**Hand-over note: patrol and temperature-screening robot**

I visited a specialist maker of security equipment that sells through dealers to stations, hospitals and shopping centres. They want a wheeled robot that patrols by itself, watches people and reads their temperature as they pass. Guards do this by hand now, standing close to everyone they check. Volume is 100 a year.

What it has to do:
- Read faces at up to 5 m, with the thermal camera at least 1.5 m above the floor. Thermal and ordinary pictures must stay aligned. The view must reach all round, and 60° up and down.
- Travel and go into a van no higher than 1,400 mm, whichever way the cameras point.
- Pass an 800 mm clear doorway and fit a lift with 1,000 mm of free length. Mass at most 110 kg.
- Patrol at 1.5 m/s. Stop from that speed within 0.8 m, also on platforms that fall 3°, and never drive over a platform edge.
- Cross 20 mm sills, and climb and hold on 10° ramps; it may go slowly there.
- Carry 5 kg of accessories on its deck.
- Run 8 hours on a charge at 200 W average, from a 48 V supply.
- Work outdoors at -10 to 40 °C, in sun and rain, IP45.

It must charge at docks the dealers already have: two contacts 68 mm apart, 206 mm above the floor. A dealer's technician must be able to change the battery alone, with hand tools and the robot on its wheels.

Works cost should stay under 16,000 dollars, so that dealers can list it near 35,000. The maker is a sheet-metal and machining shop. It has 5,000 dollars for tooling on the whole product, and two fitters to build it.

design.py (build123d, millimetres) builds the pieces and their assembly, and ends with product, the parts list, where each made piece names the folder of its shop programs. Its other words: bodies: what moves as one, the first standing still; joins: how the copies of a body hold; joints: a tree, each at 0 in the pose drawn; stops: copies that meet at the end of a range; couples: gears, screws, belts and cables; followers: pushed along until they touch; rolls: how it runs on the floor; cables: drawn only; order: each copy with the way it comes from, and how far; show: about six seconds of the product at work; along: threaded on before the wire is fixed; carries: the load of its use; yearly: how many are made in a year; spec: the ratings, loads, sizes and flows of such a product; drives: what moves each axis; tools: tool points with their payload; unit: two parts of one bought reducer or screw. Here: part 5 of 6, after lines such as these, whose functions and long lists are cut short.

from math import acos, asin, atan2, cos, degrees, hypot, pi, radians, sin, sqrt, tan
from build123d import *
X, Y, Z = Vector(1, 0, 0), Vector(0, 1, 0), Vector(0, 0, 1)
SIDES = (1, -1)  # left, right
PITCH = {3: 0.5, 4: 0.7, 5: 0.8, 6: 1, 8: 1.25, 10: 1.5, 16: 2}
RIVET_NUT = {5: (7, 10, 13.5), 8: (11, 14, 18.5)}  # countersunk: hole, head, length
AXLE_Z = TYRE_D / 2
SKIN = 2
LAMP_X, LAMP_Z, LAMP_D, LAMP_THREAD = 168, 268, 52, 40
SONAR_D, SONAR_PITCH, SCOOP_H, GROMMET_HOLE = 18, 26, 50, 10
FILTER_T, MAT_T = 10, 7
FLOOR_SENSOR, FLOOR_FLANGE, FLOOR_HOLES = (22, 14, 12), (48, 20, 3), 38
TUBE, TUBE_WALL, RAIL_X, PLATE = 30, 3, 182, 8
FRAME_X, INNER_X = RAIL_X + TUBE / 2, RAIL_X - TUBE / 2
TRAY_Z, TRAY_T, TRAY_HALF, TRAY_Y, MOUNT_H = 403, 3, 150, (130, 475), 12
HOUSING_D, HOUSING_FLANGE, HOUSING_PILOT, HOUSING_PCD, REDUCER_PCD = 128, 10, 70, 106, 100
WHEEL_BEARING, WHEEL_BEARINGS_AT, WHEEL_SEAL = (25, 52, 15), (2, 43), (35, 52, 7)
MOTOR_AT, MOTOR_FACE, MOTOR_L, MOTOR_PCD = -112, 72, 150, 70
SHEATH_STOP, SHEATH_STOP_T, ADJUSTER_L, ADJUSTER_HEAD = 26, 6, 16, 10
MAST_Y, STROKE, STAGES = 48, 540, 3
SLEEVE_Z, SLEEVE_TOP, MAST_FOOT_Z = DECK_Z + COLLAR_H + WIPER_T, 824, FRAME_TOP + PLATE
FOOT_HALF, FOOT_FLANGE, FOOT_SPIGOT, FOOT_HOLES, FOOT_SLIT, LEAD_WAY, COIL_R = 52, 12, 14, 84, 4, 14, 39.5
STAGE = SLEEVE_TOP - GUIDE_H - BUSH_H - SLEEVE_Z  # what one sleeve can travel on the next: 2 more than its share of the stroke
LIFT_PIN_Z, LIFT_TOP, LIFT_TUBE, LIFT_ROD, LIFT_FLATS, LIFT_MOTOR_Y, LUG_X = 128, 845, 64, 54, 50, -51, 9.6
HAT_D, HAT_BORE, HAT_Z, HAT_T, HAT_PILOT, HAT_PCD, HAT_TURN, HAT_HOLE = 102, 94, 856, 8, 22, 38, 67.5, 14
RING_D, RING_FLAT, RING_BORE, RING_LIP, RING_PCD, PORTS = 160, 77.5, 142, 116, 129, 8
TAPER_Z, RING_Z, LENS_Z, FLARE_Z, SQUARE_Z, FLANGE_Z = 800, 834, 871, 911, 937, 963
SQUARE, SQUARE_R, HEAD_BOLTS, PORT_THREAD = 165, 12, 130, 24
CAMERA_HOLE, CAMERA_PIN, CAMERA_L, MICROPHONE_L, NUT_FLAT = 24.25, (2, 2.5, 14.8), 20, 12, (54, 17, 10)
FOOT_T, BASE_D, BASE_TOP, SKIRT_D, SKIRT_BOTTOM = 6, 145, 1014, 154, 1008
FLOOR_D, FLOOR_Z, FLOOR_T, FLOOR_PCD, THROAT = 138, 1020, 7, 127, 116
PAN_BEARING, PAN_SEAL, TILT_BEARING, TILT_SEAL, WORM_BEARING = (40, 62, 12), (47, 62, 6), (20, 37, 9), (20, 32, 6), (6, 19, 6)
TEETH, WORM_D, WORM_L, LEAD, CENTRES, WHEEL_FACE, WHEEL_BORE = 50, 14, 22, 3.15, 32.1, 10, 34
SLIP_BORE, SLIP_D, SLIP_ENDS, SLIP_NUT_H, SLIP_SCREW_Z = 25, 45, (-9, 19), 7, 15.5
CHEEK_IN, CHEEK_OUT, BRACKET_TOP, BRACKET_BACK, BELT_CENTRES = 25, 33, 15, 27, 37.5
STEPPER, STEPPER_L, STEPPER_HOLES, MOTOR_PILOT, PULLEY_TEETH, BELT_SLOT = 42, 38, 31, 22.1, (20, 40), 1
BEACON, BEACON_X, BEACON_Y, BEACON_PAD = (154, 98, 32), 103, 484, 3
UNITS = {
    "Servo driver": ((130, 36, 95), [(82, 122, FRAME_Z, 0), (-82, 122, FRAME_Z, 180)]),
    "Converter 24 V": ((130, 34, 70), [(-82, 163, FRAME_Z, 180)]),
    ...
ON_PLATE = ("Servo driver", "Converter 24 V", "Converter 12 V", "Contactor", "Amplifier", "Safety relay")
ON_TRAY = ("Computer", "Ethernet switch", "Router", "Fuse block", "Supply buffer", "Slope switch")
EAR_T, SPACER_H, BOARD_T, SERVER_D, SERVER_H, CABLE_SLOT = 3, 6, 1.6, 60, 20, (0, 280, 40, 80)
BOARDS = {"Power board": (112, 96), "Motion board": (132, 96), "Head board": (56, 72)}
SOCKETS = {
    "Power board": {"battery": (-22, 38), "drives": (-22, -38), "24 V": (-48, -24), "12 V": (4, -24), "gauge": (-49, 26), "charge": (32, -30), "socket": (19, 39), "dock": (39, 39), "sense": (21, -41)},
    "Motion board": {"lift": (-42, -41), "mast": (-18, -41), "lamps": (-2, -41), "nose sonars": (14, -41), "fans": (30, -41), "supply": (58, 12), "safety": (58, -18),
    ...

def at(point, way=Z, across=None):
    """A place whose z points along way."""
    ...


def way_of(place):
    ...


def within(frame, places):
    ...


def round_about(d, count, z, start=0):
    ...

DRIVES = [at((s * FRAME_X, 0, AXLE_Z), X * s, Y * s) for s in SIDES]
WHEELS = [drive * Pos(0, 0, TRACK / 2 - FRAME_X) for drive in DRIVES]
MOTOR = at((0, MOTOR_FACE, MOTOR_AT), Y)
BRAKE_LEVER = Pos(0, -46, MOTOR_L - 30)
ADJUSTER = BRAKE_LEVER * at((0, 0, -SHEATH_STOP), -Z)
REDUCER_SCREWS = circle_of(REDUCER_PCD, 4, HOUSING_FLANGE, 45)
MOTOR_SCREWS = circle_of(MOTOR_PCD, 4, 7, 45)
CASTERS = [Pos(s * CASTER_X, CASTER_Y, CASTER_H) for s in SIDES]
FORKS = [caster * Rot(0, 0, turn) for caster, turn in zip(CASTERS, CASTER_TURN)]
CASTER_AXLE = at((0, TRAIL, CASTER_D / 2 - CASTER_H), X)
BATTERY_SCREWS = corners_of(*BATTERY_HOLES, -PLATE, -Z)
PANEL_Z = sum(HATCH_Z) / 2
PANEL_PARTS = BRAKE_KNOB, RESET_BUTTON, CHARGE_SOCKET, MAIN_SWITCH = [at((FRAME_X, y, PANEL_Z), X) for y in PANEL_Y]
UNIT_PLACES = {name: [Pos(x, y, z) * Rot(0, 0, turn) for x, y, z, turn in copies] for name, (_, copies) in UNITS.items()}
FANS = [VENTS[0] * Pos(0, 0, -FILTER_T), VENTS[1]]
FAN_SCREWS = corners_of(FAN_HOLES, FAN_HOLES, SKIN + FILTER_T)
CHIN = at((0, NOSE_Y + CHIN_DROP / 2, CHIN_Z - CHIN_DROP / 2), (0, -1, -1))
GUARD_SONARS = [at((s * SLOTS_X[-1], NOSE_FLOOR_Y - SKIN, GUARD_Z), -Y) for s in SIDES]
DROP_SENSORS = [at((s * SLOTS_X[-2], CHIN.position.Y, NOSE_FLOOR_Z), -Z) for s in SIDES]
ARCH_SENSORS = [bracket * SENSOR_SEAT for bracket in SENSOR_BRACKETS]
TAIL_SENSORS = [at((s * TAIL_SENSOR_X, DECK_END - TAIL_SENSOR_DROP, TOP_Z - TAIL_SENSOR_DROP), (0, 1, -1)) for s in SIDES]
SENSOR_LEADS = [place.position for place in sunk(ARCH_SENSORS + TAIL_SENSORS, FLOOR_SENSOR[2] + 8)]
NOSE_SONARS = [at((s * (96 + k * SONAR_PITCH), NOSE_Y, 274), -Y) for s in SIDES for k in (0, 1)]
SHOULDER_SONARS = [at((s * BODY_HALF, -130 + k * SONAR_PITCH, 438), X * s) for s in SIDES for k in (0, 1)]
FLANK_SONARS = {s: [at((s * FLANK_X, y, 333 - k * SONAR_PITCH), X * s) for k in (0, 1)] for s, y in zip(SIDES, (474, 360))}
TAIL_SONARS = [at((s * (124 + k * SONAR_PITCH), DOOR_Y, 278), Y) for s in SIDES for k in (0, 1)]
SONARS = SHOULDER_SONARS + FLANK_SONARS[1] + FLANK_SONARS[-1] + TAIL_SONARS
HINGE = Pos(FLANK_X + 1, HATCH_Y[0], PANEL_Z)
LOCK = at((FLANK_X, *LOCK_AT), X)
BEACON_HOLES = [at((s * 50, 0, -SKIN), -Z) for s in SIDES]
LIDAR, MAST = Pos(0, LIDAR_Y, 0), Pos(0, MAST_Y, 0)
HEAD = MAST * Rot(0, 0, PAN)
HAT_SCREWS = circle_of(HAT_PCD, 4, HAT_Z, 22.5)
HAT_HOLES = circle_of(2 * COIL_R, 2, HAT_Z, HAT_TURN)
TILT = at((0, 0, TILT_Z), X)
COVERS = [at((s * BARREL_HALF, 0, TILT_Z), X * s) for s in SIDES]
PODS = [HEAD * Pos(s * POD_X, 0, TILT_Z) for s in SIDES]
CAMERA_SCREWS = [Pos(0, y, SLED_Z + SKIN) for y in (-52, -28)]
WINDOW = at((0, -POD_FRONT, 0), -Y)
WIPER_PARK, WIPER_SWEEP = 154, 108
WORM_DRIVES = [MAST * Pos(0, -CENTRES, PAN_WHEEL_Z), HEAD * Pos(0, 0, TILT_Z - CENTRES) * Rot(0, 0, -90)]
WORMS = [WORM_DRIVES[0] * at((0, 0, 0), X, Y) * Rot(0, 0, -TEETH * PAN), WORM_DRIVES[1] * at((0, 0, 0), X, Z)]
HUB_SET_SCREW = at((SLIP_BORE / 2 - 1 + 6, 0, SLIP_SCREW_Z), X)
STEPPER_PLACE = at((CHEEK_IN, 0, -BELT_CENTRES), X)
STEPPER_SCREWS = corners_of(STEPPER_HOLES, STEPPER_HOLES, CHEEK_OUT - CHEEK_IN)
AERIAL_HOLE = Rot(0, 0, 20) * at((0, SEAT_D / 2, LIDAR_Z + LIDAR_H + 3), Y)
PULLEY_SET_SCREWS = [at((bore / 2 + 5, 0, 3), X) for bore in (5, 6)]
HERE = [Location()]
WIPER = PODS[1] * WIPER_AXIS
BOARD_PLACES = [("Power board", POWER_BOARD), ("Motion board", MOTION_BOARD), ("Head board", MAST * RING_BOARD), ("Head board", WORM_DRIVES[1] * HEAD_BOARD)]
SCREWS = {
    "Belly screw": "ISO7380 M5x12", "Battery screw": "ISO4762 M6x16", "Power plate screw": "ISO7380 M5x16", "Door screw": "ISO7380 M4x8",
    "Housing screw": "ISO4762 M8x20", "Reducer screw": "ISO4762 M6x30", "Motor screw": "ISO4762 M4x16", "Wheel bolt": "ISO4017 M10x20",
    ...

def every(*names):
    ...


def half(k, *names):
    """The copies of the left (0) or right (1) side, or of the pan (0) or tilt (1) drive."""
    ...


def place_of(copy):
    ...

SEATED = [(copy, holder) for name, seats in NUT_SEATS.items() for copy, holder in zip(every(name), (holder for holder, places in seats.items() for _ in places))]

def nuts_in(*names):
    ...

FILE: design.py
def board_fixings(k, names=("Board spacer", "Board screw")):
    """Those of the power (0), motion (1), lower head (2) or upper head (3) board."""
    return [copy for name in names for copy in every(name)[4 * k:4 * k + 4]]


def xyz(vector):
    return [round(v, 4) + 0.0 for v in Vector(vector)]


def made(material, finish, folder=None, **more):
    return {"folder": folder, "material": material, "finish": finish, **more}


def bought(name, finish, grams, material="steel", **more):
    return {"bought": name, "finish": finish, "material": material, "grams": grams, **more}


def threads(d, places, length, under=0, male=False, pitch=None):
    return [{"male": male, "d": d, "pitch": pitch or PITCH[d], "from": xyz((place * Pos(0, 0, -under)).position), "to": xyz((place * Pos(0, 0, -under - length)).position)} for place in places]


def stud(d, length, pitch=None):
    return threads(d, HERE, length, male=True, pitch=pitch)


def nut(name, d, height, pitch, grams):
    return bought(name, "zinc steel", grams, threads=threads(d, [at((0, 0, 0), -Z)], height, pitch=pitch))


SHEET, BAR = "aluminium 5052-H32", "aluminium 6061-T6"
WHITE, BLACK, BARE = "white paint", "black plastic", "aluminium"
FRAME = ("Post", "Tail post", "Sill", "Tail rail", "Top rail", "Low bar", "Top bar", "Drive plate", "Tail plate", "Horn", "Lift lug", "Lifting eye")
WHEEL = "scooter wheel, alloy rim with tubeless tyre 400 x 90, 4 x M10 on 100"
CASTER = "plate caster 210 x 60, double ball race, 80 kg"
REDUCER = "right-angle planetary reducer 40:1, 90 flange, keyed hollow output 20, 110 N m"
SERVO = "servo motor 48 V 400 W 1.27 N m 3000 rpm, 60 frame, with 24 V spring brake of 1.3 N m, hand release lever with cable stop, and 2500-line encoder"
ACTUATOR = "guided lifting column, linear actuator 24 V 50 W 500 N and 150 N m across, stroke 540, self-locking lead screw with push-only nut, Hall counter, end switches and tapered end cap"
STEPPER_NAME = "stepper motor NEMA 17, 1.2 A, 0.36 N m"
WIPER_MOTOR = "reversible gear motor 24 V 1 W, 16 mm, 0.15 N m, with flange and park switch"
FAN_NAME = "axial fan with brushless motor 24 V 2 W, 80 x 25"
BEACON_NAME = "LED warning lamp 24 V 6 W"
STOP_NAME = "emergency stop button, latching, two NC contacts 24 V 3 A"
ANTENNA_NAME = "fibreglass rod antenna with N bulkhead"

PIECES = {
    **{name: made(BAR, BARE) for name in FRAME + ("Bearing housing", "Mast plate", "Mast foot", "Head floor", "Worm bracket")},
    **{name: made(SHEET, BARE) for name in ("Service panel", "Power plate", "Board bracket", "Nose floor", "Splash guard", "Belly plate", "Electronics tray", "Camera sled")},
    **{name: made(SHEET, WHITE) for name in ("Nose panel", "Left wall", "Right wall", "Tail panel", "Plinth", "Chin", "Lid", "Lid rib", "Lid bracket", "Hatch", "Hatch frame", "Prow", "Battery door", "Cap ring",
                                             "Vent cover", "Sensor bracket", "Bumper end", "Lidar foot", "Lidar brim", "Lidar strut", "Left sunshade", "Right sunshade")},
    **{name: made(BAR, WHITE) for name in ("Lidar post", "Lidar seat", "Lidar cap", "Mast collar", "Outer sleeve", "Second sleeve", "Third sleeve", "Fixed sleeve", "Ring base", "Camera ring", "Ring flange",
                                           "Pan foot", "Pan base", "Side cover", "Pod bezel", "Pod back", "Bumper bar")},
    **{name: made("phenolic laminate", "brown plastic") for name in ("Outer bush", "Second bush", "Third bush", "Second guide ring", "Third guide ring", "Fixed guide ring")},
    **{name: made("steel C45", "blackened steel") for name in ("Stub axle", "Bearing spacer", "Pan spacer", "Worm")},
    **{name: made("mild steel S235", WHITE) for name in ("Left bumper arm", "Right bumper arm")},
    **{name: made("stainless steel 303", "stainless steel") for name in ("Pan spindle", "Tilt shaft")},
    **{name: made("FR4", "green") for name in BOARDS},
    "Pod tube": made("aluminium 6063-T6", WHITE),
    "Dock block": made("acetal (POM)", "white plastic"),
    "Wheel hub": made("steel C45", "zinc steel"),
    "Head housing": made("aluminium A356", WHITE),
    "Worm wheel": made("phosphor bronze", "bronze"),
    "Dock contact": made("copper", "nickel"),
    **{name: made("rubber EPDM", "black rubber") for name in ("Mast wiper", "Door gasket")},
    **{name: made("foam", "black rubber") for name in ("Deck seal", "Lug seal")},  # closed-cell EPDM
    **{name: made(SHEET, "black paint") for name in ("Thermal mask", "Wheel disc")},
    **{name: {"bought": standard, "finish": "stainless steel"} for name, standard in SCREWS.items()},
    **{name: {"bought": "ISO7040 M8"} for name in ("Caster nut", "Lift nut")},
    **{f"Wheel bearing {race}": {"bought": "BEARING 6205"} for race in ("inner", "outer")},
    **{f"Pan bearing {race}": bought("ball bearing 6908-2RS, 40 x 62 x 12", "steel", grams) for race, grams in (("inner", 35), ("outer", 75))},
    **{f"Tilt bearing {race}": bought("ball bearing 6904-2RS, 20 x 37 x 9", "steel", grams) for race, grams in (("inner", 11), ("outer", 26))},
    **{f"Worm bearing {race}": bought("flanged ball bearing F626-ZZ, 6 x 19 x 6", "steel", grams) for race, grams in (("inner", 2), ("outer", 7))},
    **{name: bought(f"lip seal {d} x {outside} x {width}", "black rubber", outside // 4, "rubber NBR") for name, (d, outside, width) in (("Wheel seal", WHEEL_SEAL), ("Pan seal", PAN_SEAL), ("Tilt seal", TILT_SEAL))},
    "Wiper seal": bought("lip seal 3 x 8 x 4", "black rubber", 0.2, "rubber NBR"),
    "Axle nut": {"bought": "ISO7040 M16"},
    "Contact nut": {"bought": "ISO4032 M4"},
    **{name: {"bought": "ISO4035 M6"} for name in ("Whip nut", "Adjuster nut")},
    "Cable adjuster": bought("Bowden cable adjuster M6 x 16", "zinc steel", 6, threads=threads(6, [Pos(0, 0, ADJUSTER_L / 2)], ADJUSTER_L, male=True)),
    "Pod nut": {"bought": "ISO4035 M16x1"},
    "Clinch nut": {"bought": "CLINCH M4"},
    "Worm clip": {"bought": "DIN6799 5"},
    **{name: {"bought": "ISO2338 4x10"} for name in ("Lidar dowel", "Head dowel")},
    "Stop pin": {"bought": "ISO2338 6x28"},
    "Contact washer": bought("large washer DIN 9021, 4.3 x 12 x 1", "stainless steel", 1),
    "Home magnet": {"bought": "MAGNET 10x5"},
    "Encoder magnet": bought("diametrically magnetised disc magnet 6 x 2.5", "chrome", 0.5),
    "Axle key": bought("parallel key DIN 6885 A 6 x 6 x 28", "steel", 7),
    "Hub key": bought("parallel key DIN 6885 A 8 x 7 x 22", "steel", 10),
    "Axle washer": bought("hardened washer DIN 6340, 17 x 35 x 5", "blackened steel", 29),
    "Grommet": bought("grommet 4 x 10, for a wall of 2", "black rubber", 0.5, "rubber EPDM"),
    "Lead bush": bought("split strain-relief grommet 5 x 14, for a wall of 8", "black rubber", 1.5, "rubber EPDM"),
    "Tube grommet": bought("grommet 4 x 10, for a wall of 3", "black rubber", 0.5, "rubber EPDM"),
    "Slot grommet": bought("oblong grommet 40 x 80, for a wall of 3", "black rubber", 5, "rubber EPDM"),
    "Hatch seal": bought("push-on edge seal, for an edge of 2", "black rubber", 6, "rubber EPDM"),
    "Hinge strip": bought("self-adhesive rubber strip 40 x 2", "black rubber", 7, "rubber EPDM"),

    "Speaker mesh": bought("self-adhesive acoustic mesh 80 x 40, watertight", BLACK, 1, "fabric"),
    "Vent frame": bought("fan filter housing 80 with baffle and flange 118 x 108, IP55", BLACK, 30, "ABS"),
    "Filter frame": bought("fan filter housing 80 with baffle, IP55", BLACK, 18, "ABS"),
    "Filter mat": bought("open-cell filter mat 77 x 7", "black rubber", 1, "foam"),
    "Breather": bought("breather screw M4 with membrane, IP67", "stainless steel", 1, threads=stud(4, 6)),
    "Aerial gland": bought("deck gland M16 for three leads, IP67", BLACK, 14, "PA6", threads=stud(16, 10, 1)),
    "Contact sleeve": bought("spacer 4.3 x 8 x 46", "brass", 14, "brass"),
    "Collar post": bought("hexagon spacer M4 x 53, male thread", "zinc steel", 18, threads=stud(4, 10)),
    "Spindle washer": bought("support ring 25 x 45 x 2", "steel", 17),
    "Slip hub": bought("friction slip hub 45, bore 25, 4 to 20 N m", "blackened steel", 110, threads=threads(4, [HUB_SET_SCREW], 5, 1) + threads(WHEEL_BORE - 1, [Pos(0, 0, SLIP_ENDS[1])], 14, male=True, pitch=1)),
    "Slip nut": nut("adjusting nut M33 x 1 with disc spring and lining, for a slip hub 45", WHEEL_BORE - 1, SLIP_NUT_H, 1, 32),
    "Home nut": nut("panel nut M8 x 1", 8, 4, 1, 3),
    "Home switch": bought("Hall switch 3.3 V 0.02 W, M8", "stainless steel", 14, threads=threads(8, [Pos(0, 0, 12)], 56, male=True, pitch=1)),
    "Rain dam": bought("self-adhesive rubber strip 6 x 6", "black rubber", 70, "rubber EPDM"),
    "Cover O-ring": {"bought": "ORING 77.5x1.5"},
    "Pod O-ring": bought("O-ring 88 x 1.5", "black rubber", 0.6, "rubber NBR"),
    "Pod plug": bought("blanking plug 32", "black rubber", 3, "rubber EPDM"),
    **{name: bought(f"countersunk rivet nut M{d}", "zinc steel", grams, threads=threads(d, HERE, RIVET_NUT[d][2])) for name, d, grams in (("Rivet nut", 5, 2), ("Mast rivet nut", 8, 7))},
    "Sonar nut": nut("knurled ring nut M18 x 1", SONAR_D, 4, 1, 5),
    "Camera nut": nut("knurled ring nut M24 x 1.5", PORT_THREAD, 4, 1.5, 7),
    "Spindle nut": nut("lock nut M20 x 1", 20, 6, 1, 15),
    "Panel nut": nut("panel nut M22 x 1", 22, 5, 1, 8),
    "Lock nut": nut("panel nut M16 x 1, 3 thick", 16, 3, 1, 4),
    "Antenna nut": nut("panel nut M16 x 1, 4 thick", 16, 4, 1, 5),
    "Headlamp nut": nut("lock nut M40 x 1.5", LAMP_THREAD, 6, 1.5, 25),
    "Lidar screw": bought("socket cap screw 1/4-20 x 1/2", "stainless steel", 6, threads=stud(6.35, 12.7, 1.27)),
    "Board spacer": bought("spacer 3.2 x 6 x 6", "white plastic", 0.2, "PA6"),
    "Rubber mount": bought("rubber mount 16 x 12, M5 stud and M5 nut", "black rubber", 8, threads=stud(5, 8) + threads(5, [Pos(0, 0, MOUNT_H)], 7)),
    "Rim": bought(WHEEL, "polished aluminium", 1900, "aluminium", inside="black paint"),
    "Tyre": bought(WHEEL, "black rubber", 2300, "rubber NR"),
    "Hub cap": bought("hub cap 60, push-in", "chrome", 25, "ABS"),
    "Caster plate": bought(CASTER, "#b9a84e paint", 550),
    "Caster fork": bought(CASTER, "#b9a84e paint", 750),
    "Caster hub": bought(CASTER, "#b9a84e paint", 450),
    "Caster tyre": bought(CASTER, "black rubber", 750, "rubber NR"),
    "Reducer case": bought(REDUCER, "aluminium", 2700, threads=threads(6, REDUCER_SCREWS, 14, HOUSING_FLANGE + PLATE) + threads(4, within(MOTOR, MOTOR_SCREWS), 12, 7)),
    "Reducer output": bought(REDUCER, "steel", 700),
    "Reducer input": bought(REDUCER, "steel", 200),
    "Servo stator": bought(SERVO, "black paint", 1400, threads=threads(6, [ADJUSTER], SHEATH_STOP_T)),
    "Servo rotor": bought(SERVO, "steel", 400),
    "Lift case": bought(ACTUATOR, "aluminium", 2400, "aluminium"),
    "Lift rod": bought(ACTUATOR, "aluminium", 1000, "aluminium", threads=threads(5, HAT_SCREWS, 12, HAT_T)),
    "Stepper stator": bought(STEPPER_NAME, "black paint", 210, threads=threads(3, STEPPER_SCREWS, 5, CHEEK_OUT - CHEEK_IN)),
    "Stepper rotor": bought(STEPPER_NAME, "steel", 60),
    **{name: bought(f"timing pulley GT2, {teeth} teeth", "aluminium", teeth // 3, "aluminium", threads=threads(3, [screw], 5))
       for name, teeth, screw in zip(("Motor pulley", "Worm pulley"), PULLEY_TEETH, PULLEY_SET_SCREWS)},
    "Belt": bought("timing belt GT2 136 x 6", "black rubber", 2, "rubber CR"),
    "Encoder": bought("multi-turn absolute magnetic encoder 3.3 V 0.1 W", BLACK, 12, "PA6"),
    "Slip ring body": bought("capsule slip ring 22 mm, 6 ways 2 A and two Ethernet links", BLACK, 25, "ABS"),
    "Slip ring rotor": bought("capsule slip ring 22 mm, 6 ways 2 A and two Ethernet links", BLACK, 8, "ABS"),
    "Wiper motor": bought(WIPER_MOTOR, "steel", 35),
    "Wiper shaft": bought(WIPER_MOTOR, "steel", 3),
    "Wiper arm": bought("camera wiper arm with blade, 58 long", "stainless steel", 8),
    "Wiper blade": bought("camera wiper arm with blade, 58 long", "black rubber", 1, "silicone"),
    "Zoom camera": bought("zoom camera block 1080p 12 V 4 W", BLACK, 210, "aluminium", threads=threads(3, CAMERA_SCREWS, 6, SKIN)),
    "Thermal camera": bought("thermal camera core 384 x 288, 12 V 2 W", BLACK, 150, "aluminium", threads=threads(3, CAMERA_SCREWS, 6, SKIN)),
    "Zoom window": bought("coated window glass 2 mm, cut to shape", "#1c1a1c glass", 25, "glass"),
    "Thermal window": bought("germanium window 44 x 2", "#3c3f44 glass", 16, "glass"),
    "Panoramic camera": bought("wide-angle camera module M24 with locating pin, 12 V 1 W", BLACK, 30, "aluminium", threads=stud(PORT_THREAD, CAMERA_L, 1.5)),
    "Ring microphone": bought("microphone module M24, 12 V 0.1 W", BLACK, 14, "aluminium", threads=stud(PORT_THREAD, MICROPHONE_L, 1.5)),
    "Video server": bought("video server for 4 cameras and 4 microphones, with a 3-port Ethernet switch, 12 V 3 W", "#30343a paint", 70, "aluminium"),
    "Lidar": bought("16-line lidar 12 V 8 W", "#0c1828 plastic", 830, "aluminium", threads=threads(6.35, [at((0, 0, 0), -Z)], 8, pitch=1.27)),
    "Satellite antenna": bought("satellite antenna 5 V 0.1 W", BLACK, 70, "ASA"),
    "Headlamp": bought("LED lamp 24 V 4 W, M40", "chrome", 70, "aluminium", threads=stud(LAMP_THREAD, 30, 1.5)),
    "Sonar": bought("ultrasonic sensor 24 V 0.2 W, M18", "white plastic", 10, "PBT-GF30", threads=stud(SONAR_D, 18, 1)),
    "Guard sonar": bought("safety ultrasonic sensor PL d, 24 V 1 W, M18, range 2.5 m, with warning and stop outputs and RS-485", "grey plastic", 25, "PBT-GF30", threads=stud(SONAR_D, 18, 1)),
    "Drop sensor": bought("ultrasonic floor sensor 24 V 0.5 W, M18, switching output", "grey plastic", 12, "PBT-GF30", threads=stud(SONAR_D, 18, 1)),
    "Floor sensor": bought("multi-beam optical floor sensor 24 V 1 W, IP67, fan of 34 deg, range 1.2 m, two switching outputs", "grey plastic", 14, "PBT-GF30"),
    "Mast switch": bought("two-channel magnetic cylinder switch 24 V 0.2 W, with band clip 64", BLACK, 30, "PA6"),
    "Nose sonar": bought("angled ultrasonic sensor 24 V 0.2 W, push-in", "white plastic", 16, "PBT-GF30"),
    "Beacon pad": bought("rubber pad for a warning lamp", "black rubber", 50, "rubber EPDM"),
    "Beacon base": bought(BEACON_NAME, "chrome", 180, "ABS", threads=threads(4, BEACON_HOLES, 10, SKIN + BEACON_PAD)),
    "Red lens": bought(BEACON_NAME, "#a01820 plastic", 50, "PC"),
    "Blue lens": bought(BEACON_NAME, "#1838a0 plastic", 50, "PC"),
    "Stop body": bought(STOP_NAME, BLACK, 38, "PA6", threads=stud(22, 14, 1)),
    "Stop button": bought(STOP_NAME, "#d8cc30 plastic", 12, "PA6"),
    "Reset button": bought("push button 24 V 3 A, one NO contact", "blue plastic", 25, "PA6", threads=stud(22, 14, 1)),
    "Brake knob": bought("latching pull knob with two Bowden cables and a switch 24 V", BLACK, 160, "PA6", threads=stud(22, 14, 1)),
    "Main switch": bought("main switch 48 V 40 A", "red plastic", 60, "PA6", threads=stud(22, 14, 1)),
    "Charging socket": bought("charging socket 48 V 10 A, with pilot contact", BLACK, 35, "PA6", threads=stud(22, 14, 1)),
    "Antenna foot": bought(ANTENNA_NAME, "chrome", 110, "brass", threads=stud(16, 20, 1)),
    "Rod antenna": bought(ANTENNA_NAME, "white plastic", 110, "PA6-GF30"),
    "Whip antenna": bought("whip antenna 5G, stud mount", BLACK, 25, threads=stud(6, 12)),
    "Battery gauge": bought("battery gauge 48 V 0.2 W, push-in", "grey plastic", 30, "ABS"),
    "Hinge fixed leaf": bought("weld-on hinge 78", "aluminium", 10, "aluminium"),
    "Hinge moving leaf": bought("weld-on hinge 78", "aluminium", 9, "aluminium"),
    "Lock body": bought("quarter-turn cam lock 16", "chrome", 12, "zinc", threads=stud(16, 6, 1)),
    "Lock plug": bought("quarter-turn cam lock 16", "chrome", 6, "zinc", threads=threads(4, [at((0, 0, -8.1), -Z)], 7)),
    "Lock cam": bought("ramped lock cam 40", "zinc steel", 12),
    "Safety edge": bought("safety edge switch 24 V, 22 high, with soft end caps, self-adhesive", "black rubber", 210, "rubber EPDM"),
    "Edge cap": bought("safety edge switch 24 V, 22 high, with soft end caps, self-adhesive", "white plastic", 3, "TPE"),
    "Battery": bought("lithium battery 48 V 45 Ah in a sealed IP67 steel case, with protection board, thermistor, isolated RS-485, 40 A fuse and its own charging port with 10 A fuse, which also feeds its heater", "#20242c paint", 16000,
                      threads=threads(6, BATTERY_SCREWS, 10, PLATE)),
    "Fan frame": bought(FAN_NAME, BLACK, 55, "PBT-GF30", threads=threads(4, FAN_SCREWS, 10, SKIN + FILTER_T)),
    "Fan wheel": bought(FAN_NAME, BLACK, 25, "PBT-GF30"),
    "Servo driver": bought("CAN servo driver 48 V, 12 A rated, 36 A peak, with brake output, braking resistor, torque limit and two-channel safe stop, speed and direction", "black paint", 420, "aluminium"),
    "Converter 24 V": bought("DC converter 48 V to 24 V 10 A", "aluminium", 380, "aluminium"),
    "Converter 12 V": bought("DC converter 48 V to 12 V 12 A", "aluminium", 380, "aluminium"),
    "Contactor": bought("DC contactor 48 V 80 A, coil 24 V 3 W", BLACK, 220, "PBT-GF30"),
    "Computer": bought("fanless computer with graphics module and video recorder, 12 V 45 W", "#30343a paint", 2100, "aluminium"),
    "Ethernet switch": bought("Ethernet switch, 8 ports, 12 V 4 W", "#28406a paint", 250),
    "Router": bought("5G router with satellite receiver, 12 V 8 W", "#30343a paint", 300),
    "Amplifier": bought("audio amplifier 12 V 20 W", "black paint", 110, "aluminium"),
    "Safety relay": bought("programmable two-channel safety relay 24 V 5 W, 32 inputs, 8 safe outputs, instant and 1 s delayed contacts, Ethernet", "yellow plastic", 300, "PA6"),
    "Fuse block": bought("blade fuse block 12 V, four ways, with fuses of 7.5, 3 and 2 A and a spare", BLACK, 60, "PA6"),
    "Supply buffer": bought("capacitor buffer module 24 V 10 A, 250 J, with supply-fail contact", "grey plastic", 150, "PA6"),
    "Slope switch": bought("two-channel inclination switch 24 V 0.5 W, two axes", BLACK, 35, "PBT-GF30"),
    "Loudspeaker": bought("horn loudspeaker 8 ohm 20 W", BLACK, 480, "ABS"),
}
for title, piece in PIECES.items():
    if "folder" in piece:
        piece["folder"] = title.lower().replace(" ", "_")

WHEEL_PARTS = ("Rim", "Tyre", "Wheel disc", "Hub cap", "Wheel bolt", "Wheel hub", "Stub axle", "Axle key", "Hub key", "Axle washer", "Axle nut", "Wheel bearing inner", "Bearing spacer", "Reducer output")
WORM_PARTS = ("Worm", "Worm bearing inner", "Worm clip", "Encoder magnet", "Worm pulley")
HUB_PARTS = ("Slip hub", "Worm wheel", "Slip nut", "Wheel set screw")
BRACKET_PARTS = ("Worm bracket", "Bracket screw", "Worm bearing outer", "Encoder", "Encoder screw", "Stepper stator", "Stepper screw", "Belt")
HANDS, AXES = ("left", "right"), ("pan", "tilt")

BODIES = {
    "frame": [],
    **{f"{hand} wheel": half(k, *WHEEL_PARTS) for k, hand in enumerate(HANDS)},
    **{f"{hand} motor": half(k, "Servo rotor", "Reducer input") for k, hand in enumerate(HANDS)},
    **{f"{hand} fork": half(k, "Caster fork") for k, hand in enumerate(HANDS)},
    **{f"{hand} caster": half(k, "Caster hub", "Caster tyre") for k, hand in enumerate(HANDS)},
    "side fan": ["Fan wheel-1"],
    "belly fan": ["Fan wheel-2"],
    "hatch": every("Hatch", "Hinge moving leaf", "Lock body", "Lock nut"),
    "lock": every("Lock plug", "Lock cam", "Cam screw"),
    "third sleeve": every("Third sleeve", "Third bush", "Third guide ring"),
    "second sleeve": every("Second sleeve", "Second bush", "Second guide ring"),
    "mast": every("Lift rod", "Hat screw", "Lead bush", "Outer sleeve", "Outer bush", "Ring base", "Video server", "Server screw", "Camera ring", "Ring flange", "Ring screw", "Panoramic camera", "Camera nut", "Ring microphone",
                  "Pan foot", "Head screw", "Head dowel", "Pan base", "Base screw", "Pan bearing outer", "Pan seal", "Slip ring rotor", "Board bracket", "Board bracket screw", "Home switch", "Home nut")
    + nuts_in("Board bracket") + board_fixings(2) + half(0, "Head board", *BRACKET_PARTS),
    "head": every("Pan spindle", "Pan bearing inner", "Pan spacer", "Spindle washer", "Spindle nut", "Spindle screw", "Slip ring body", "Slip ring screw", "Head floor", "Floor screw", "Home magnet",
                  "Head housing", "Breather", "Side cover", "Cover O-ring", "Cover screw", "Tilt bearing outer", "Tilt seal")
    + every("Stop pin")[1:] + board_fixings(3) + half(0, *HUB_PARTS) + half(1, "Head board", *BRACKET_PARTS),
    "pods": every("Tilt shaft", "Tilt bearing inner", "Pod tube", "Pod nut", "Pod bezel", "Pod back", "Pod O-ring", "Pod plug", "Pod screw", "Camera sled", "Sled screw", "Camera screw", "Thermal camera", "Thermal mask", "Thermal window",
                  "Zoom camera", "Zoom window", "Wiper motor", "Wiper screw", "Wiper seal", "Left sunshade", "Right sunshade", "Shade screw") + ["Stop pin-1"] + half(1, *HUB_PARTS),
    "wiper": every("Wiper shaft", "Wiper arm", "Wiper blade"),
    **{f"{axis} worm": half(k, *WORM_PARTS) + half(k, "Pulley set screw")[1:] for k, axis in enumerate(AXES)},
    **{f"{axis} motor": half(k, "Stepper rotor", "Motor pulley") + half(k, "Pulley set screw")[:1] for k, axis in enumerate(AXES)},
}


def joint(name, on, moves, place, kind="hinge", **more):
    return {"name": name, "type": kind, "on": on, "moves": moves, "at": xyz(place.position), "axis": xyz(way_of(place)), **more}


JOINTS = [
    *[joint(f"{hand} wheel", "frame", f"{hand} wheel", at(WHEELS[k].position, X)) for k, hand in enumerate(HANDS)],
    *[joint(f"{hand} motor", "frame", f"{hand} motor", DRIVES[k] * MOTOR) for k, hand in enumerate(HANDS)],
    *[joint(f"{hand} swivel", "frame", f"{hand} fork", CASTERS[k]) for k, hand in enumerate(HANDS)],
    *[joint(f"{hand} caster", f"{hand} fork", f"{hand} caster", FORKS[k] * CASTER_AXLE) for k, hand in enumerate(HANDS)],
    joint("lift", "frame", "mast", MAST * Pos(0, 0, LIFT_TOP), "slide", range=[0, STROKE]),
    joint("second sleeve", "frame", "second sleeve", MAST * Pos(0, 0, SLEEVE_Z), "slide", range=[0, 2 * STAGE]),
    joint("third sleeve", "frame", "third sleeve", MAST * Pos(0, 0, SLEEVE_Z), "slide", range=[0, STAGE]),
    joint("pan", "mast", "head", MAST * Pos(0, 0, BASE_TOP)),
    joint("tilt", "head", "pods", HEAD * TILT, range=[-90, 90]),
    *[joint(f"{axis} worm", on, f"{axis} worm", WORMS[k]) for k, (axis, on) in enumerate(zip(AXES, ("mast", "head")))],
    *[joint(f"{axis} motor", on, f"{axis} motor", WORM_DRIVES[k] * STEPPER_PLACE) for k, (axis, on) in enumerate(zip(AXES, ("mast", "head")))],
    joint("wiper", "pods", "wiper", WIPER, range=[-WIPER_SWEEP, 0]),
    joint("side fan", "frame", "side fan", FANS[0]),
    joint("belly fan", "frame", "belly fan", FANS[1]),
    joint("hatch", "frame", "hatch", HINGE, range=[-120, 0], after={"lock": -90}, holds_by="hand"),
    joint("lock", "hatch", "lock", LOCK, range=[-90, 0], holds_by=["Lock cam-1", "Hatch frame-1"]),
]


def pairs(kind, firsts, seconds):
    """Joins each first copy to its share of the second ones."""
    return [[first, seconds[k * len(seconds) // len(firsts)], kind] for k, first in enumerate(firsts)]


# Threads without a nylon insert get threadlocker, and the flat joints of the mast and head liquid gasket; neither is listed
# A foam strip and a bead of sealant shut the gaps between the floor plates, the frame and the shell; they are not drawn
JOINS = [
    # The frame is TIG welded in a jig, and the beads on its outer faces are dressed; the shell passes it with 4 a side
    *pairs("weld", every("Post"), every("Top rail")), *pairs("weld", every("Tail post"), every("Top rail")), *pairs("weld", every("Tail post"), every("Tail rail")),
    *[join for k in (0, 1) for join in pairs("weld", half(k, "Post"), every("Low bar")) + pairs("weld", every("Top bar"), half(k, "Top rail")) + pairs("weld", half(k, "Post")[:2], half(k, "Drive plate"))
      + pairs("weld", half(k, "Post")[1:], half(k, "Sill")) + pairs("weld", half(k, "Post")[2:], half(k, "Tail rail")) + pairs("weld", every("Low bar")[:2], half(k, "Lift lug"))],
    *pairs("weld", every("Tail rail"), every("Tail plate")), *pairs("weld", every("Horn"), ["Low bar-1"]), *pairs("weld", every("Lifting eye"), every("Top bar")[1:]), *pairs("weld", ["Post-3", "Tail post-1"], every("Service panel")),
    *pairs("weld", every("Horn"), every("Nose floor")), *pairs("weld", ["Low bar-3", "Tail plate-1"], every("Splash guard")),
    # The shell is TIG welded, dressed and painted as one
    *pairs("weld", every("Left wall", "Right wall", "Tail panel", "Plinth", "Lid bracket"), every("Nose panel")), *pairs("weld", every("Left wall", "Right wall"), every("Tail panel")),
    *pairs("weld", every("Sensor bracket"), every("Left wall", "Right wall")),
    *pairs("weld", every("Hatch frame", "Hinge fixed leaf"), every("Left wall")), ["Hinge moving leaf-1", "Hatch-1", "weld"], ["Lid rib-1", "Lid-1", "weld"],
    *pairs("weld", every("Bumper end"), every("Bumper bar")), ["Lidar post-1", "Lidar foot-1", "weld"], ["Ring flange-1", "Camera ring-1", "weld"],
    *[[copy, holder, "press" if copy in every("Clinch nut") else "crimp"] for copy, holder in SEATED],
    # These go in on their own moulded clips, which are not drawn
    *pairs("press", every("Nose sonar"), every("Nose panel")), ["Battery gauge-1", "Right wall-1", "press"], *pairs("press", every("Hub cap"), every("Rim")),
    # Bearings, seals, bushes and pins; the outer rings of the wheel, pan and tilt bearings slide in their seats
    *pairs("press", every("Wheel bearing inner"), every("Stub axle")), *pairs("press", every("Wheel seal"), every("Bearing housing")),
    *pairs("press", every("Pod plug"), every("Pod tube")), *pairs("press", every("Filter mat"), every("Vent frame", "Filter frame")), ["Rod antenna-1", "Antenna foot-1", "glue"],
    *pairs("press", every("Pan seal"), every("Pan base")), *pairs("press", every("Pan bearing inner"), every("Pan spindle")),
    *pairs("press", every("Tilt seal"), every("Side cover")), ["Wiper seal-1", "Pod bezel-2", "press"], *pairs("press", every("Tilt bearing inner"), every("Tilt shaft")),
    *pairs("press", every("Stop pin"), ["Tilt shaft-1", "Side cover-1", "Side cover-1"]), *pairs("press", every("Head dowel"), every("Ring flange")), ["Home magnet-1", "Head floor-1", "glue"],
    *pairs("press", every("Worm bearing outer"), every("Worm bracket")), *pairs("press", every("Worm bearing inner"), every("Worm")), *pairs("glue", every("Encoder magnet"), every("Worm")),
    # The sleeves are bonded with epoxy after coating, so no heat reaches them
    *pairs("glue", every("Outer bush", "Second bush", "Third bush"), every("Outer sleeve", "Second sleeve", "Third sleeve")), ["Ring base-1", "Outer sleeve-1", "glue"],
    *pairs("glue", every("Second guide ring", "Third guide ring", "Fixed guide ring"), every("Second sleeve", "Third sleeve", "Fixed sleeve")),
    *pairs("clamp", every("Mast foot", "Mast switch"), every("Lift case")), *[[bush, "Ring base-1", "press"] for bush in every("Lead bush")], ["Mast wiper-1", "Mast collar-1", "glue"],
    *pairs("press", every("Lidar dowel"), every("Lidar")), ["Safety edge-1", "Bumper bar-1", "glue"],
    ["Zoom window-1", "Pod bezel-2", "glue"], ["Thermal mask-1", "Pod bezel-1", "glue"], ["Thermal window-1", "Pod bezel-1", "glue"], ["Wiper arm-1", "Wiper shaft-1", "press"],
    # Self-adhesive seals
    *pairs("glue", every("Rain dam", "Deck seal", "Door gasket", "Lug seal", "Hatch seal", "Hinge strip", "Speaker mesh"),
           ["Nose panel-1", "Prow-1", "Battery door-1", "Belly plate-1", "Hatch frame-1", "Hinge fixed leaf-1", "Nose floor-1"]),
]


def put(names, way=None, travel=40):
    return [{"put": names, **({"from": xyz(way), "travel": travel} if way else {})}]


def lead(names, *moves):
    return [{"put": names, "path": [xyz(move) for move in moves]}]


def along(names, travel=30, sign=1):
    """Each copy comes in along its own z: screws, nuts and fittings."""
    ways = {}
    for name in names:
        ways.setdefault(tuple(xyz(way_of(place_of(name)) * sign)), []).append(name)
    return [{"put": group, "from": list(way), "travel": travel} for way, group in ways.items()]


def singly(names, travel):
    return [step for name in names for step in along([name], travel)]


def group(name, *steps):
    return [{"group": name, "steps": [step for part in steps for step in part]}]


def bearing(kind, n):
    return [f"{kind} bearing outer-{n}", f"{kind} bearing inner-{n}"]


def board_steps(k, copy):
    return along(board_fixings(k, ["Board spacer"])) + along([copy]) + along(board_fixings(k, ["Board screw"]))


def slip_hub_steps(k):
    return group(f"{AXES[k]} hub", put(half(k, "Slip hub")), along(half(k, "Worm wheel")), along(half(k, "Slip nut")))


def frame_steps():
    steps = put(["Post-1"])
    steps += put(["Low bar-1"], -Z) + put(["Post-4"], -X) + put(["Drive plate-1"], X) + put(["Drive plate-2"], -X) + put(["Post-2", "Post-5"], Y) + put(["Low bar-2"], -Z) + put(every("Sill"), -Z)
    steps += put(["Post-3", "Post-6"], Y) + put(["Low bar-3"], -Z) + put(every("Lift lug"), -Z) + put(every("Horn"), -Y) + put(every("Nose floor"), Z, 60) + put(every("Tail rail"), Y) + put(every("Tail plate"), -Z)
    return steps + put(every("Splash guard"), -Z, 80) + put(every("Tail post"), Z) + put(every("Service panel"), X) + put(every("Top rail"), Z) + put(every("Top bar"), Z) + put(every("Lifting eye"), Z) + along(nuts_in(*FRAME), 22)


def drive_steps(k):
    out, name = X * SIDES[k], f"{HANDS[k]} axle"
    steps = group(f"{HANDS[k]} drive", put(half(k, "Reducer case", "Reducer output", "Reducer input")), put(half(k, "Servo stator", "Servo rotor"), Z), singly(half(k, "Motor screw"), 20),
                  group(f"{HANDS[k]} adjuster", put(half(k, "Cable adjuster")), put(half(k, "Adjuster nut"), Z, 15)), put([f"@{HANDS[k]} adjuster"], -Z, 15))
    steps += lead([f"@{HANDS[k]} drive"], -out * 6, -Z * 330)
    steps += group(name, put(half(k, "Stub axle")), put(bearing("Wheel", 2 * k + 1), out, 130), put(half(k, "Bearing spacer"), out, 130), put(half(k, "Bearing housing"), out, 130),
                   put(bearing("Wheel", 2 * k + 2), out, 90), put(half(k, "Wheel seal"), out, 90), along(half(k, "Hub key", "Axle key"), 12))
    steps += put([f"@{name}"], out, 60) + along(half(k, "Housing screw", "Reducer screw"), 35)
    return steps + put(half(k, "Wheel hub"), out, 70) + along(half(k, "Axle washer")) + along(half(k, "Axle nut"))


def worm_drive_steps(k):
    ahead = way_of(WORMS[k])
    steps = [put(half(k, "Worm bracket")), put(half(k, "Worm"), ahead, 90), put(bearing("Worm", 2 * k + 1), ahead), put(bearing("Worm", 2 * k + 2), -ahead),
             put(half(k, "Worm clip"), -Plane(WORMS[k]).y_dir, 12), put(half(k, "Encoder magnet"), -ahead), put(half(k, "Encoder"), -ahead), along(half(k, "Encoder screw")),
             put(half(k, "Stepper stator", "Stepper rotor"), -ahead, 90), along(half(k, "Stepper screw")), put(half(k, "Motor pulley", "Worm pulley"), ahead), along(half(k, "Pulley set screw"), 7),
             [{"put": half(k, "Belt"), "in_place": "wound"}]]  # the belt is looped over both pulleys before they go on
    if k:
        steps += [board_steps(3, "Head board-2")]
    return group(f"{AXES[k]} drive", *steps)


def pod_steps(k):
    out, ahead, name = way_of(HEAD * COVERS[k]), way_of(PODS[k] * WINDOW), f"{HANDS[k]} camera"
    front = ([put(every("Thermal mask"), ahead), put(every("Thermal window"), ahead)],
             [put(every("Wiper motor", "Wiper shaft"), -ahead), along(every("Wiper screw")), along(every("Wiper seal")), put(every("Zoom window"), ahead), put(every("Wiper arm", "Wiper blade"), ahead)])[k]
    steps = put(half(k, "Pod tube"), out) + along(half(k, "Pod nut"), 90) + along(half(k, "Pod plug"))
    steps += group(f"{HANDS[k]} pod back", put(half(k, "Pod back")), put(half(k, "Pod O-ring")[1:], ahead))
    steps += group(name, put(half(k, "Pod bezel")), put(half(k, "Pod O-ring")[:1], -ahead), put(half(k, "Camera sled"), -ahead), along(half(k, "Sled screw")), put(every(("Thermal camera", "Zoom camera")[k]), -ahead, 80), along(half(k, "Camera screw")), *front)
    steps += put([f"@{name}"], ahead, 90) + put([f"@{HANDS[k]} pod back"], -ahead) + along(half(k, "Pod screw"), 12)
    return steps + lead(every(f"{HANDS[k].title()} sunshade"), out * 2, Z * 90) + along(half(k, "Shade screw"))


def cover_steps(k):
    out, name = way_of(HEAD * COVERS[k]), f"{HANDS[k]} cover"
    steps = group(name, put(half(k, "Side cover")), put(half(k, "Cover O-ring"), -out), put(half(k, "Tilt seal"), out), [] if k else along(every("Stop pin")[1:], 10))
    return steps + put([f"@{name}"], out, 60) + along(half(k, "Cover screw"))


ORDER = [
    *group("chassis", frame_steps()), *put(["@chassis"]),
    *along(every("Guard sonar", "Drop sensor"), 22), *along(every("Sonar nut")[len(SONARS):], 20), *along(every("Speaker mesh"), 8), *along(every("Grommet")[3:5], 8),
    *drive_steps(0), *drive_steps(1),
    *[step for k in (0, 1) for step in put(half(k, "Caster plate", "Caster fork", "Caster hub", "Caster tyre"), -Z)], *singly(every("Caster bolt"), 30),
    *[step for k, name in enumerate(every("Caster nut")) for step in lead([name], -Z * 15, X * 45 * SIDES[k // 2 % 2], -Z * 220)],
    *group("belly", put(every("Belly plate")), along(nuts_in("Belly plate"), 8), along(["Grommet-3"], 8), put(every("Loudspeaker"), Z), along(every("Speaker screw")), put(["Fan frame-2", "Fan wheel-2"], Z),
           group("belly filter", put(every("Filter frame")), along(["Filter mat-2"])), put(["@belly filter"], -Z), along(half(1, "Fan screw"))),
    *put(["@belly"], -Z, 90), *along(every("Belly screw")), *put(every("Lug seal"), Z),
    *lead(every("Lift case", "Lift rod"), Z * 70, Y * 8, Z * 330), *along(every("Lift bolt"), 50), *along(every("Lift nut"), 15),
    *put(every("Mast switch"), Z, 700), *put(every("Mast plate"), Z, 400), *put(every("Mast foot"), Z, 400), *along(every("Pinch screw"), 70), *along(every("Foot screw")), *along(every("Mast bolt")),
    *group("power", put(every("Power plate")), along(nuts_in("Power plate"), 8), put(every(*ON_PLATE), Z), along(every("Power unit screw"))), *put(["@power"], -Z, 110), *along(every("Power plate screw")),
    *along(every("Brake knob", "Reset button", "Charging socket", "Main switch")), *singly(every("Panel nut")[:4], 35),
    *group("plinth", put(every("Plinth")), along(nuts_in("Plinth"), 8)), *group("tail", put(every("Tail panel")), along(nuts_in("Tail panel"), 8)),
    *[step for name in every("Lid bracket", "Sensor bracket") for step in group(name.lower(), put([name]), along([copy for copy, holder in SEATED if holder == name], 8))],
    *group("shell", put(every("Nose panel")), along(nuts_in("Nose panel"), 8), put(every("Left wall", "Right wall"), -Z), along(nuts_in("Left wall"), 8), put(["@tail"], -Z), put(["@plinth"], Z),
           *[put([f"@{name.lower()}"], Z) for name in every("Lid bracket")], *[put([f"@sensor bracket-{k + 1}"], X * s, 20) for k, s in enumerate(SIDES)], put(every("Hatch frame"), -X),
           put(every("Hatch"), X), put(every("Hinge fixed leaf", "Hinge moving leaf"), -X), put(every("Hatch seal"), -X), put(every("Hinge strip"), -X), along(every("Grommet")[:2] + every("Grommet")[5:], 5),
           along(every("Floor sensor"), 15), along(every("Sensor screw"), 10),
           put(every("Lock body", "Lock plug"), X), along(every("Lock nut")), put(every("Lock cam"), -X), along(every("Cam screw")), along(every("Headlamp")), along(every("Headlamp nut")),
           along(every("Sonar")[:8] + every("Nose sonar", "Battery gauge")), along(every("Sonar nut")[:8], 20)),
    *put(["@shell"], Z, 720), *along(every("Shell screw")), *put(every("Rain dam"), Z, 380),
    *group("dock", put(every("Dock block")), along(every("Contact sleeve"), 50), along(every("Dock contact")), along(every("Contact screw"), 65), along(every("Contact washer"), 15), singly(every("Contact nut"), 15)),
    *put(["@dock"], Y), *along(every("Dock screw"), 20),
    *lead(every("Vent frame"), -Y * 19, -X * 60, Y * 19, Z * 170), *lead(["Fan frame-1", "Fan wheel-1"], -X * 40, Z * 160), *along(half(0, "Fan screw")),
    *along(every("Rubber mount")),
    *group("electronics", put(every("Electronics tray")), along(nuts_in("Electronics tray"), 8), along(every("Slot grommet"), 8), put(every(*ON_TRAY), Z), along(every("Tray unit screw")), board_steps(0, "Power board-1"), board_steps(1, "Motion board-1")),
    *put(["@electronics"], Z, 110), *along(every("Tray screw")),
    *put(every("Battery"), Y, 290), *along(every("Battery screw")),
    *group("door", put(every("Battery door")), put(every("Door gasket"), -Y), along(every("Sonar")[8:]), along(every("Sonar nut")[8:len(SONARS)], 20)), *put(["@door"], Y, 60), *along(every("Door screw")),
    *along(every("Chin")), *put(every("Left bumper arm", "Right bumper arm"), way_of(CHIN)), *along(every("Arm screw"), 18),
    *group("bumper", put(every("Bumper bar")), put(["Bumper end-1"], -X), put(["Bumper end-2"], X), along(["Tube grommet-1"], 8), along(nuts_in("Bumper bar"), 16), put(every("Safety edge", "Edge cap"), -Y)), *put(["@bumper"], -Y), *along(every("Bumper screw"), 12),
    *along(every("Wheel disc")), *[step for k in (0, 1) for step in put(half(k, "Rim", "Tyre"), X * SIDES[k], 100)], *along(every("Wheel bolt")), *along(every("Hub cap")),
    *along(["Filter mat-1"], 140), *lead(every("Vent cover"), X * 20, Y * 8 + Z * 8, X * 40, Y * 110 - Z * 20, X * 60), *along(every("Vent screw"), 12),
    *group("prow", put(every("Prow")), put(every("Mast collar"), Z), along(every("Collar screw", "Collar post")), put(every("Mast wiper"), Z), put(every("Deck seal"), Y, 160)),
    *put(["@prow"], Z, 400), *along(every("Prow screw"), 12),
    *group("sleeves", put(every("Fixed sleeve")), put(every("Fixed guide ring"), Z),
           put(every("Third sleeve"), Z, 230), put(every("Third bush"), -Z, 140), put(every("Third guide ring"), Z),
           put(every("Second sleeve"), Z, 230), put(every("Second bush"), -Z, 140), put(every("Second guide ring"), Z),
           group("outer sleeve", put(every("Outer sleeve")), put(every("Ring base"), Z)), put(["@outer sleeve"], Z, 230), put(every("Outer bush"), -Z, 140)),
    *put(["@sleeves"], Z, 380), *along(every("Sleeve screw"), 12), *along(every("Hat screw")), *along(every("Lead bush")), *along(every("Video server")), *along(every("Server screw")),
    *group("ring", put(every("Camera ring")), put(every("Ring flange"), Z), along(every("Head dowel")), along(every("Panoramic camera", "Ring microphone")), along(every("Camera nut"), 16)), *put(["@ring"], Z, 50), *along(every("Ring screw"), 15),
    # Each bearing is pressed on by its inner ring, the upper one of the pan through the spacer
    *group("head",
           put(every("Head housing")), along(every("Breather")),
           slip_hub_steps(1), group("tilt shaft", put(every("Tilt shaft")), put(["@tilt hub"], -way_of(HEAD * TILT), 130), along(["Wheel set screw-2"]), along(["Stop pin-1"]),
                                    *[put(bearing("Tilt", k + 1), way_of(HEAD * COVERS[k])) for k in (0, 1)]),
           put(["@tilt shaft"], way_of(HEAD * TILT), 180), cover_steps(0), cover_steps(1),
           group("floor", put(every("Head floor")), along(every("Home magnet")), worm_drive_steps(1), put(["@tilt drive"], Z), along(half(1, "Bracket screw")),
                 group("spindle", put(every("Pan spindle")), put(every("Slip ring body", "Slip ring rotor"), Z), along(every("Slip ring screw"))), put(["@spindle"], -Z), along(every("Spindle screw"))),
           put(["@floor"], -Z, 110), along(every("Floor screw")),
           group("pan base", put(every("Pan base")), put(bearing("Pan", 2), Z), put(every("Pan seal"), Z)), put(["@pan base"], -Z, 90), put(every("Pan spacer"), -Z, 70), put(bearing("Pan", 1), -Z, 60),
           put(every("Spindle washer"), -Z), slip_hub_steps(0), put(["@pan hub"], -Z), along(["Wheel set screw-1"]), along(every("Spindle nut")),
           group("ring board", put(every("Board bracket")), along(nuts_in("Board bracket"), 8), board_steps(2, "Head board-1")),
           group("pan foot", put(every("Pan foot")), worm_drive_steps(0), put(["@pan drive"], -Z), along(half(0, "Bracket screw")),
                 put(["@ring board"], -Z), along(every("Board bracket screw")), along(every("Home switch"), 50), along(every("Home nut"))),
           lead(["@pan foot"], -Y * 2.4, -Z * 90), along(every("Base screw")),
           pod_steps(0), pod_steps(1)),
    # The head is turned by hand on its slip hub, so that a straight driver passes the barrel to each pair of screws
    *put(["@head"], Z, 100), *singly(every("Head screw"), 18),
    *group("deck", put(every("Lid")), put(every("Lid rib"), -Z, 70), put(every("Beacon pad"), Z), put(["Beacon base-1", "Red lens-1"], Z), put(["Beacon base-2", "Blue lens-1"], Z), along(every("Beacon screw")),
           along(every("Stop body", "Stop button"), 45), along(every("Antenna foot", "Rod antenna"), 45), along(every("Whip antenna", "Aerial gland")), along(every("Antenna nut", "Whip nut") + ["Panel nut-5"], 45)),
    *lead(["@deck"], Y * 6, Y * 33 + Z * 42, Y * 130, Z * 60), *along(every("Lid screw"), 12),
    *group("post", put(every("Lidar foot")), put(every("Lidar post"), Z), along(["Tube grommet-2"], 8)), *put(["@post"], Z), *along(every("Post screw"), 14),
    *group("lidar", put(every("Lidar")), put(every("Lidar dowel"), -Z), put(every("Lidar seat"), -Z), along(every("Lidar screw")),
           group("cap", put(every("Lidar cap")), put(every("Lidar brim"), -Z), along(every("Brim screw")), put(every("Satellite antenna"), Z), put(every("Cap ring"), Z), along(every("Cap screw"))),
           put(["@cap"], Z), put(every("Lidar strut"), Y), along(every("Strut screw"))),
    *put(["@lidar"], Z), *along(every("Seat screw"), 12),
]


def cable(d, *way, finish="black rubber"):
    """A lead through corners, bent to a radius of 3.2 d. A name in the list says which body carries the corners after it."""
    body, corners, through = "frame", [], []
    for item in way:
        if isinstance(item, str):
            body = item
        else:
            corners.append((body, Vector(item)))
    for k, (body, corner) in enumerate(corners):
        legs = [(b[1] - a[1]).normalized() for a, b in zip(corners[max(k - 1, 0):k + 1], corners[max(k, 1):k + 2])]
        back = 3.2 * d * tan(radians(legs[0].get_angle(legs[-1])) / 2)
        through += [[body, xyz(corner + leg * back * s), xyz(leg)] for s, leg in zip((-1, 1), legs)]
    return {"d": d, "finish": finish, "through": through}


def point(place, x=0, y=0, z=0):
    return (place * Pos(x, y, z)).position


def plug(name, end, y=0, k=0):
    """One of the plugs on top of a bought unit: 1 and -1 are those at its ends."""
    length, _, height = UNITS[name][0]
    return point(UNIT_PLACES[name][k], end * (length / 2 - 9), y, height + 6)


def socket(k, name, x=0, z=0):
    """On the power (0), motion (1), lower head (2) or upper head (3) board."""
    board, place = BOARD_PLACES[k]
    u, v = SOCKETS[board][name]
    return point(place, u + x, v, BOARD_T + z)


def power(name, x=0):
    return socket(0, name, x)


def motion(name, x=0):
    return socket(1, name, x)


def to_board(k, name, z=15):
    return [socket(k, name, z=z), socket(k, name)]


def level(z, *corners):
    return [(*tuple(corner)[:2], z) for corner in corners]


def rise(start, z):
    return [start, *level(z, start)]


def drop(z, end):
    return [*level(z, end), end]


def arch(d, start, z, end, *by):
    return cable(d, *rise(start, z), *level(z, *by), *drop(z, end))


def in_slot(i, j):
    """One of the lanes through the tray's slot, three across and seven along."""
    return (CABLE_SLOT[0] + 12 * i, CABLE_SLOT[1] + 10 * j)


def through_tray(d, start, low, lane, high, end):
    return cable(d, *rise(start, low), *level(low, in_slot(*lane)), *level(high, in_slot(*lane)), *drop(high, end))

def from_nose(lane, z, end, high=None):
    """Between a wheel motor and the column, and under the top bar to the tray."""
    if high:
        return [(lane, -70, z), (lane, 136, z), (lane, 136, high), *drop(high, end)]
    return [(lane, -70, z), (lane, 100, z), *drop(z, end)]


def to_bay(lane, z, end):
    """Between a wheel motor and the frame, to the units on the power plate."""
    return [(lane, -70, z), (lane, 70, z), *drop(z, end)]


def link(a, b, depth, d=3):
    """From the back of one sensor to the back of its neighbour."""
    return cable(d, point(a, 0, 0, -depth), point(a, 0, 0, -depth - 11), point(b, 0, 0, -depth - 11), point(b, 0, 0, -depth))


def sonar_chains(k):
    s, shoulder, nose, flank, tail = SIDES[k], SHOULDER_SONARS[2 * k:], NOSE_SONARS[2 * k:], FLANK_SONARS[SIDES[k]], TAIL_SONARS[2 * k:]
    a, b, c = point(shoulder[0], z=-18) - Z * 6, point(nose[1], y=12, z=-22), point(nose[0], y=12, z=-22)
    e, f, g = point(flank[1], z=-18) - Z * 5, point(tail[1], z=-18) + Z * 5, point(tail[0], z=-18) + Z * 5
    return [link(*shoulder[:2], 18), link(*nose[:2], 22), link(*flank, 18), link(*tail[:2], 18),
            cable(3, a, (s * 230, a.Y, 430), (b.X, a.Y, 430), (b.X, -195, b.Z), b),
            cable(3, c, (c.X, -195, c.Z), *from_nose(s * 51, 434 - 2 * s, motion("nose sonars", 2 * s))),
            cable(3, e, (s * 208, e.Y, e.Z), (s * 208, 521, e.Z), (f.X, 521, e.Z), (f.X, 521, f.Z + 4)),
            cable(3, (g.X, 521, g.Z + 4), *level(394, (g.X, 521), (s * 40, 470), in_slot(s, 3)), *level(446 - 4 * s, in_slot(s, 3), (-28, 240)), *drop(446 - 4 * s, motion("tail sonars", 2 * s)))]


def guard_leads(k):
    s, guard, floor, arch_bend = SIDES[k], point(GUARD_SONARS[k], z=-18), point(DROP_SENSORS[k], z=-18), SENSOR_LEADS[k]
    spur, chain = guard - X * 5 * s, point(NOSE_SONARS[2 * k], z=-22)
    return [cable(3, guard, guard + Y * 20, *level(300 + 5 * k, guard + Y * 20), *to_bay(SIDES[k] * 128, 300 + 5 * k, plug("Safety relay", 1, 15 - 6 * k))),
            cable(3, spur, spur + Y * 12, *level(chain.Z, spur + Y * 12, chain + Y * 20), chain),
            cable(3, point(ARCH_SENSORS[k], z=-FLOOR_SENSOR[2]), arch_bend, (s * 146, arch_bend.Y, arch_bend.Z), (s * 146, -110, 290 + 7 * k), *to_bay(s * 146, 290 + 7 * k, plug("Safety relay", 0.5, 15 - 6 * k))),
            cable(3, *rise(floor, 240), *level(240, (floor.X, -150)), *level(310 + 5 * k, (floor.X, -150)), *to_bay(SIDES[k] * 134, 310 + 5 * k, plug("Safety relay", 1, 3 - 6 * k)))]


def tail_sensor_lead(k):
    """Through the tail panel, and forward between the tray and the frame."""
    s, bend = SIDES[k], SENSOR_LEADS[2 + k]
    lane, z = -163, 428 - 5 * k
    return cable(3, point(TAIL_SENSORS[k], z=-FLOOR_SENSOR[2]), bend, (bend.X, 517, bend.Z), *([(-135, 517, bend.Z)] if s > 0 else []), (lane, 517, z),
                 *level(z, (lane, 280 + 6 * k)), *level(324 + 5 * k, (lane, 280 + 6 * k)), *drop(324 + 5 * k, plug("Safety relay", -0.5, 9 + 6 * k)))


def motor_leads(k):
    s, top = SIDES[k], AXLE_Z + MOTOR_FACE + MOTOR_L + 8
    x, lever, stop = s * (FRAME_X + MOTOR_AT), point(DRIVES[k] * MOTOR * BRAKE_LEVER), point(DRIVES[k] * MOTOR * ADJUSTER, z=ADJUSTER_L / 2 + 3)
    return [cable(7, *rise((x, 13, top), top + 24), *level(top + 24, (s * 140, 60)), *level(330, (s * 140, 60)), *drop(330, plug("Servo driver", 1, -9 * s, k))),
            cable(5, *rise((x, -13, top), top + 17), *level(top + 17, (s * 154, 10)), *level(322, (s * 154, 10), (s * 154, 90)), *drop(322, plug("Servo driver", 1, 9 * s, k)), finish="green rubber"),
            arch(7, plug("Contactor", -s, -12), 284 + 4 * s, plug("Servo driver", -1, -9 * s, k)),
            arch(5, plug("Safety relay", 1, -9 - 6 * k), 271 + 3 * s, plug("Servo driver", -1, 10 * s, k)),
            cable(5, point(BRAKE_KNOB, -11, 0, -20 + 4 * s), *level(PANEL_Z, (177 + 4 * s, 300)), *level(364 + 4 * s, (156 + 3 * s, 285), (156 + 3 * s, 220), (stop.X, 90)), (stop.X, 45, 330), *drop(330, stop)),
            cable(1.5, stop, lever, finish="stainless steel")]


def coil(k, lower, upper):
    """A coiled lead round the column, inside the sleeves. It opens out evenly as the mast rises, and is drawn as two stacks with a straight between."""
    pitch, bend, x, gap = 14, 16, 3 * SIDES[k], 90 + 45 * k

    def stack(body, start, end, low):
        def on_helix(turn, lift=0, way=None):
            a, z = radians(turn), low + pitch * (turn / 360 + (1 - k) / 2) + lift
            return [body, xyz((COIL_R * cos(a), MAST_Y + COIL_R * sin(a), z)), xyz(way or Vector(-sin(a), cos(a), pitch / (2 * pi * COIL_R)).normalized())]

        first, last = start + degrees(bend / COIL_R), end - degrees(bend / COIL_R)
        count = round((last - first) / 90)
        return [on_helix(start, -bend, Z), *(on_helix(first + (last - first) * n / count) for n in range(count + 1)), on_helix(end, bend, Z)]

    hole = point(MAST * HAT_HOLES[k], z=-HAT_T - 12)
    coiled = cable(5, *lower, (x, MAST_Y + COIL_R, 440 - 8 * k), (x, MAST_Y + COIL_R, MAST_FOOT_Z + FOOT_FLANGE + FOOT_SPIGOT))
    coiled["through"] += stack("frame", degrees(acos(x / COIL_R)), 6 * 360 + gap, 540) + stack("mast", gap, 7 * 360 + HAT_TURN + 180 * k, 700) + cable(5, "mast", hole, *upper(hole))["through"]
    return coiled


def in_head(*corners):
    return [point(HEAD, *corner) for corner in corners]


def in_mast(*corners):
    return [point(MAST, *corner) for corner in corners]


RING_PORTS = within(MAST, round_about(2 * RING_FLAT, PORTS, LENS_Z))
ROTOR_Z, OVER_FLOOR = FLOOR_Z - 35, FLOOR_Z + FLOOR_T + 3.2
AERIAL = LIDAR * AERIAL_HOLE
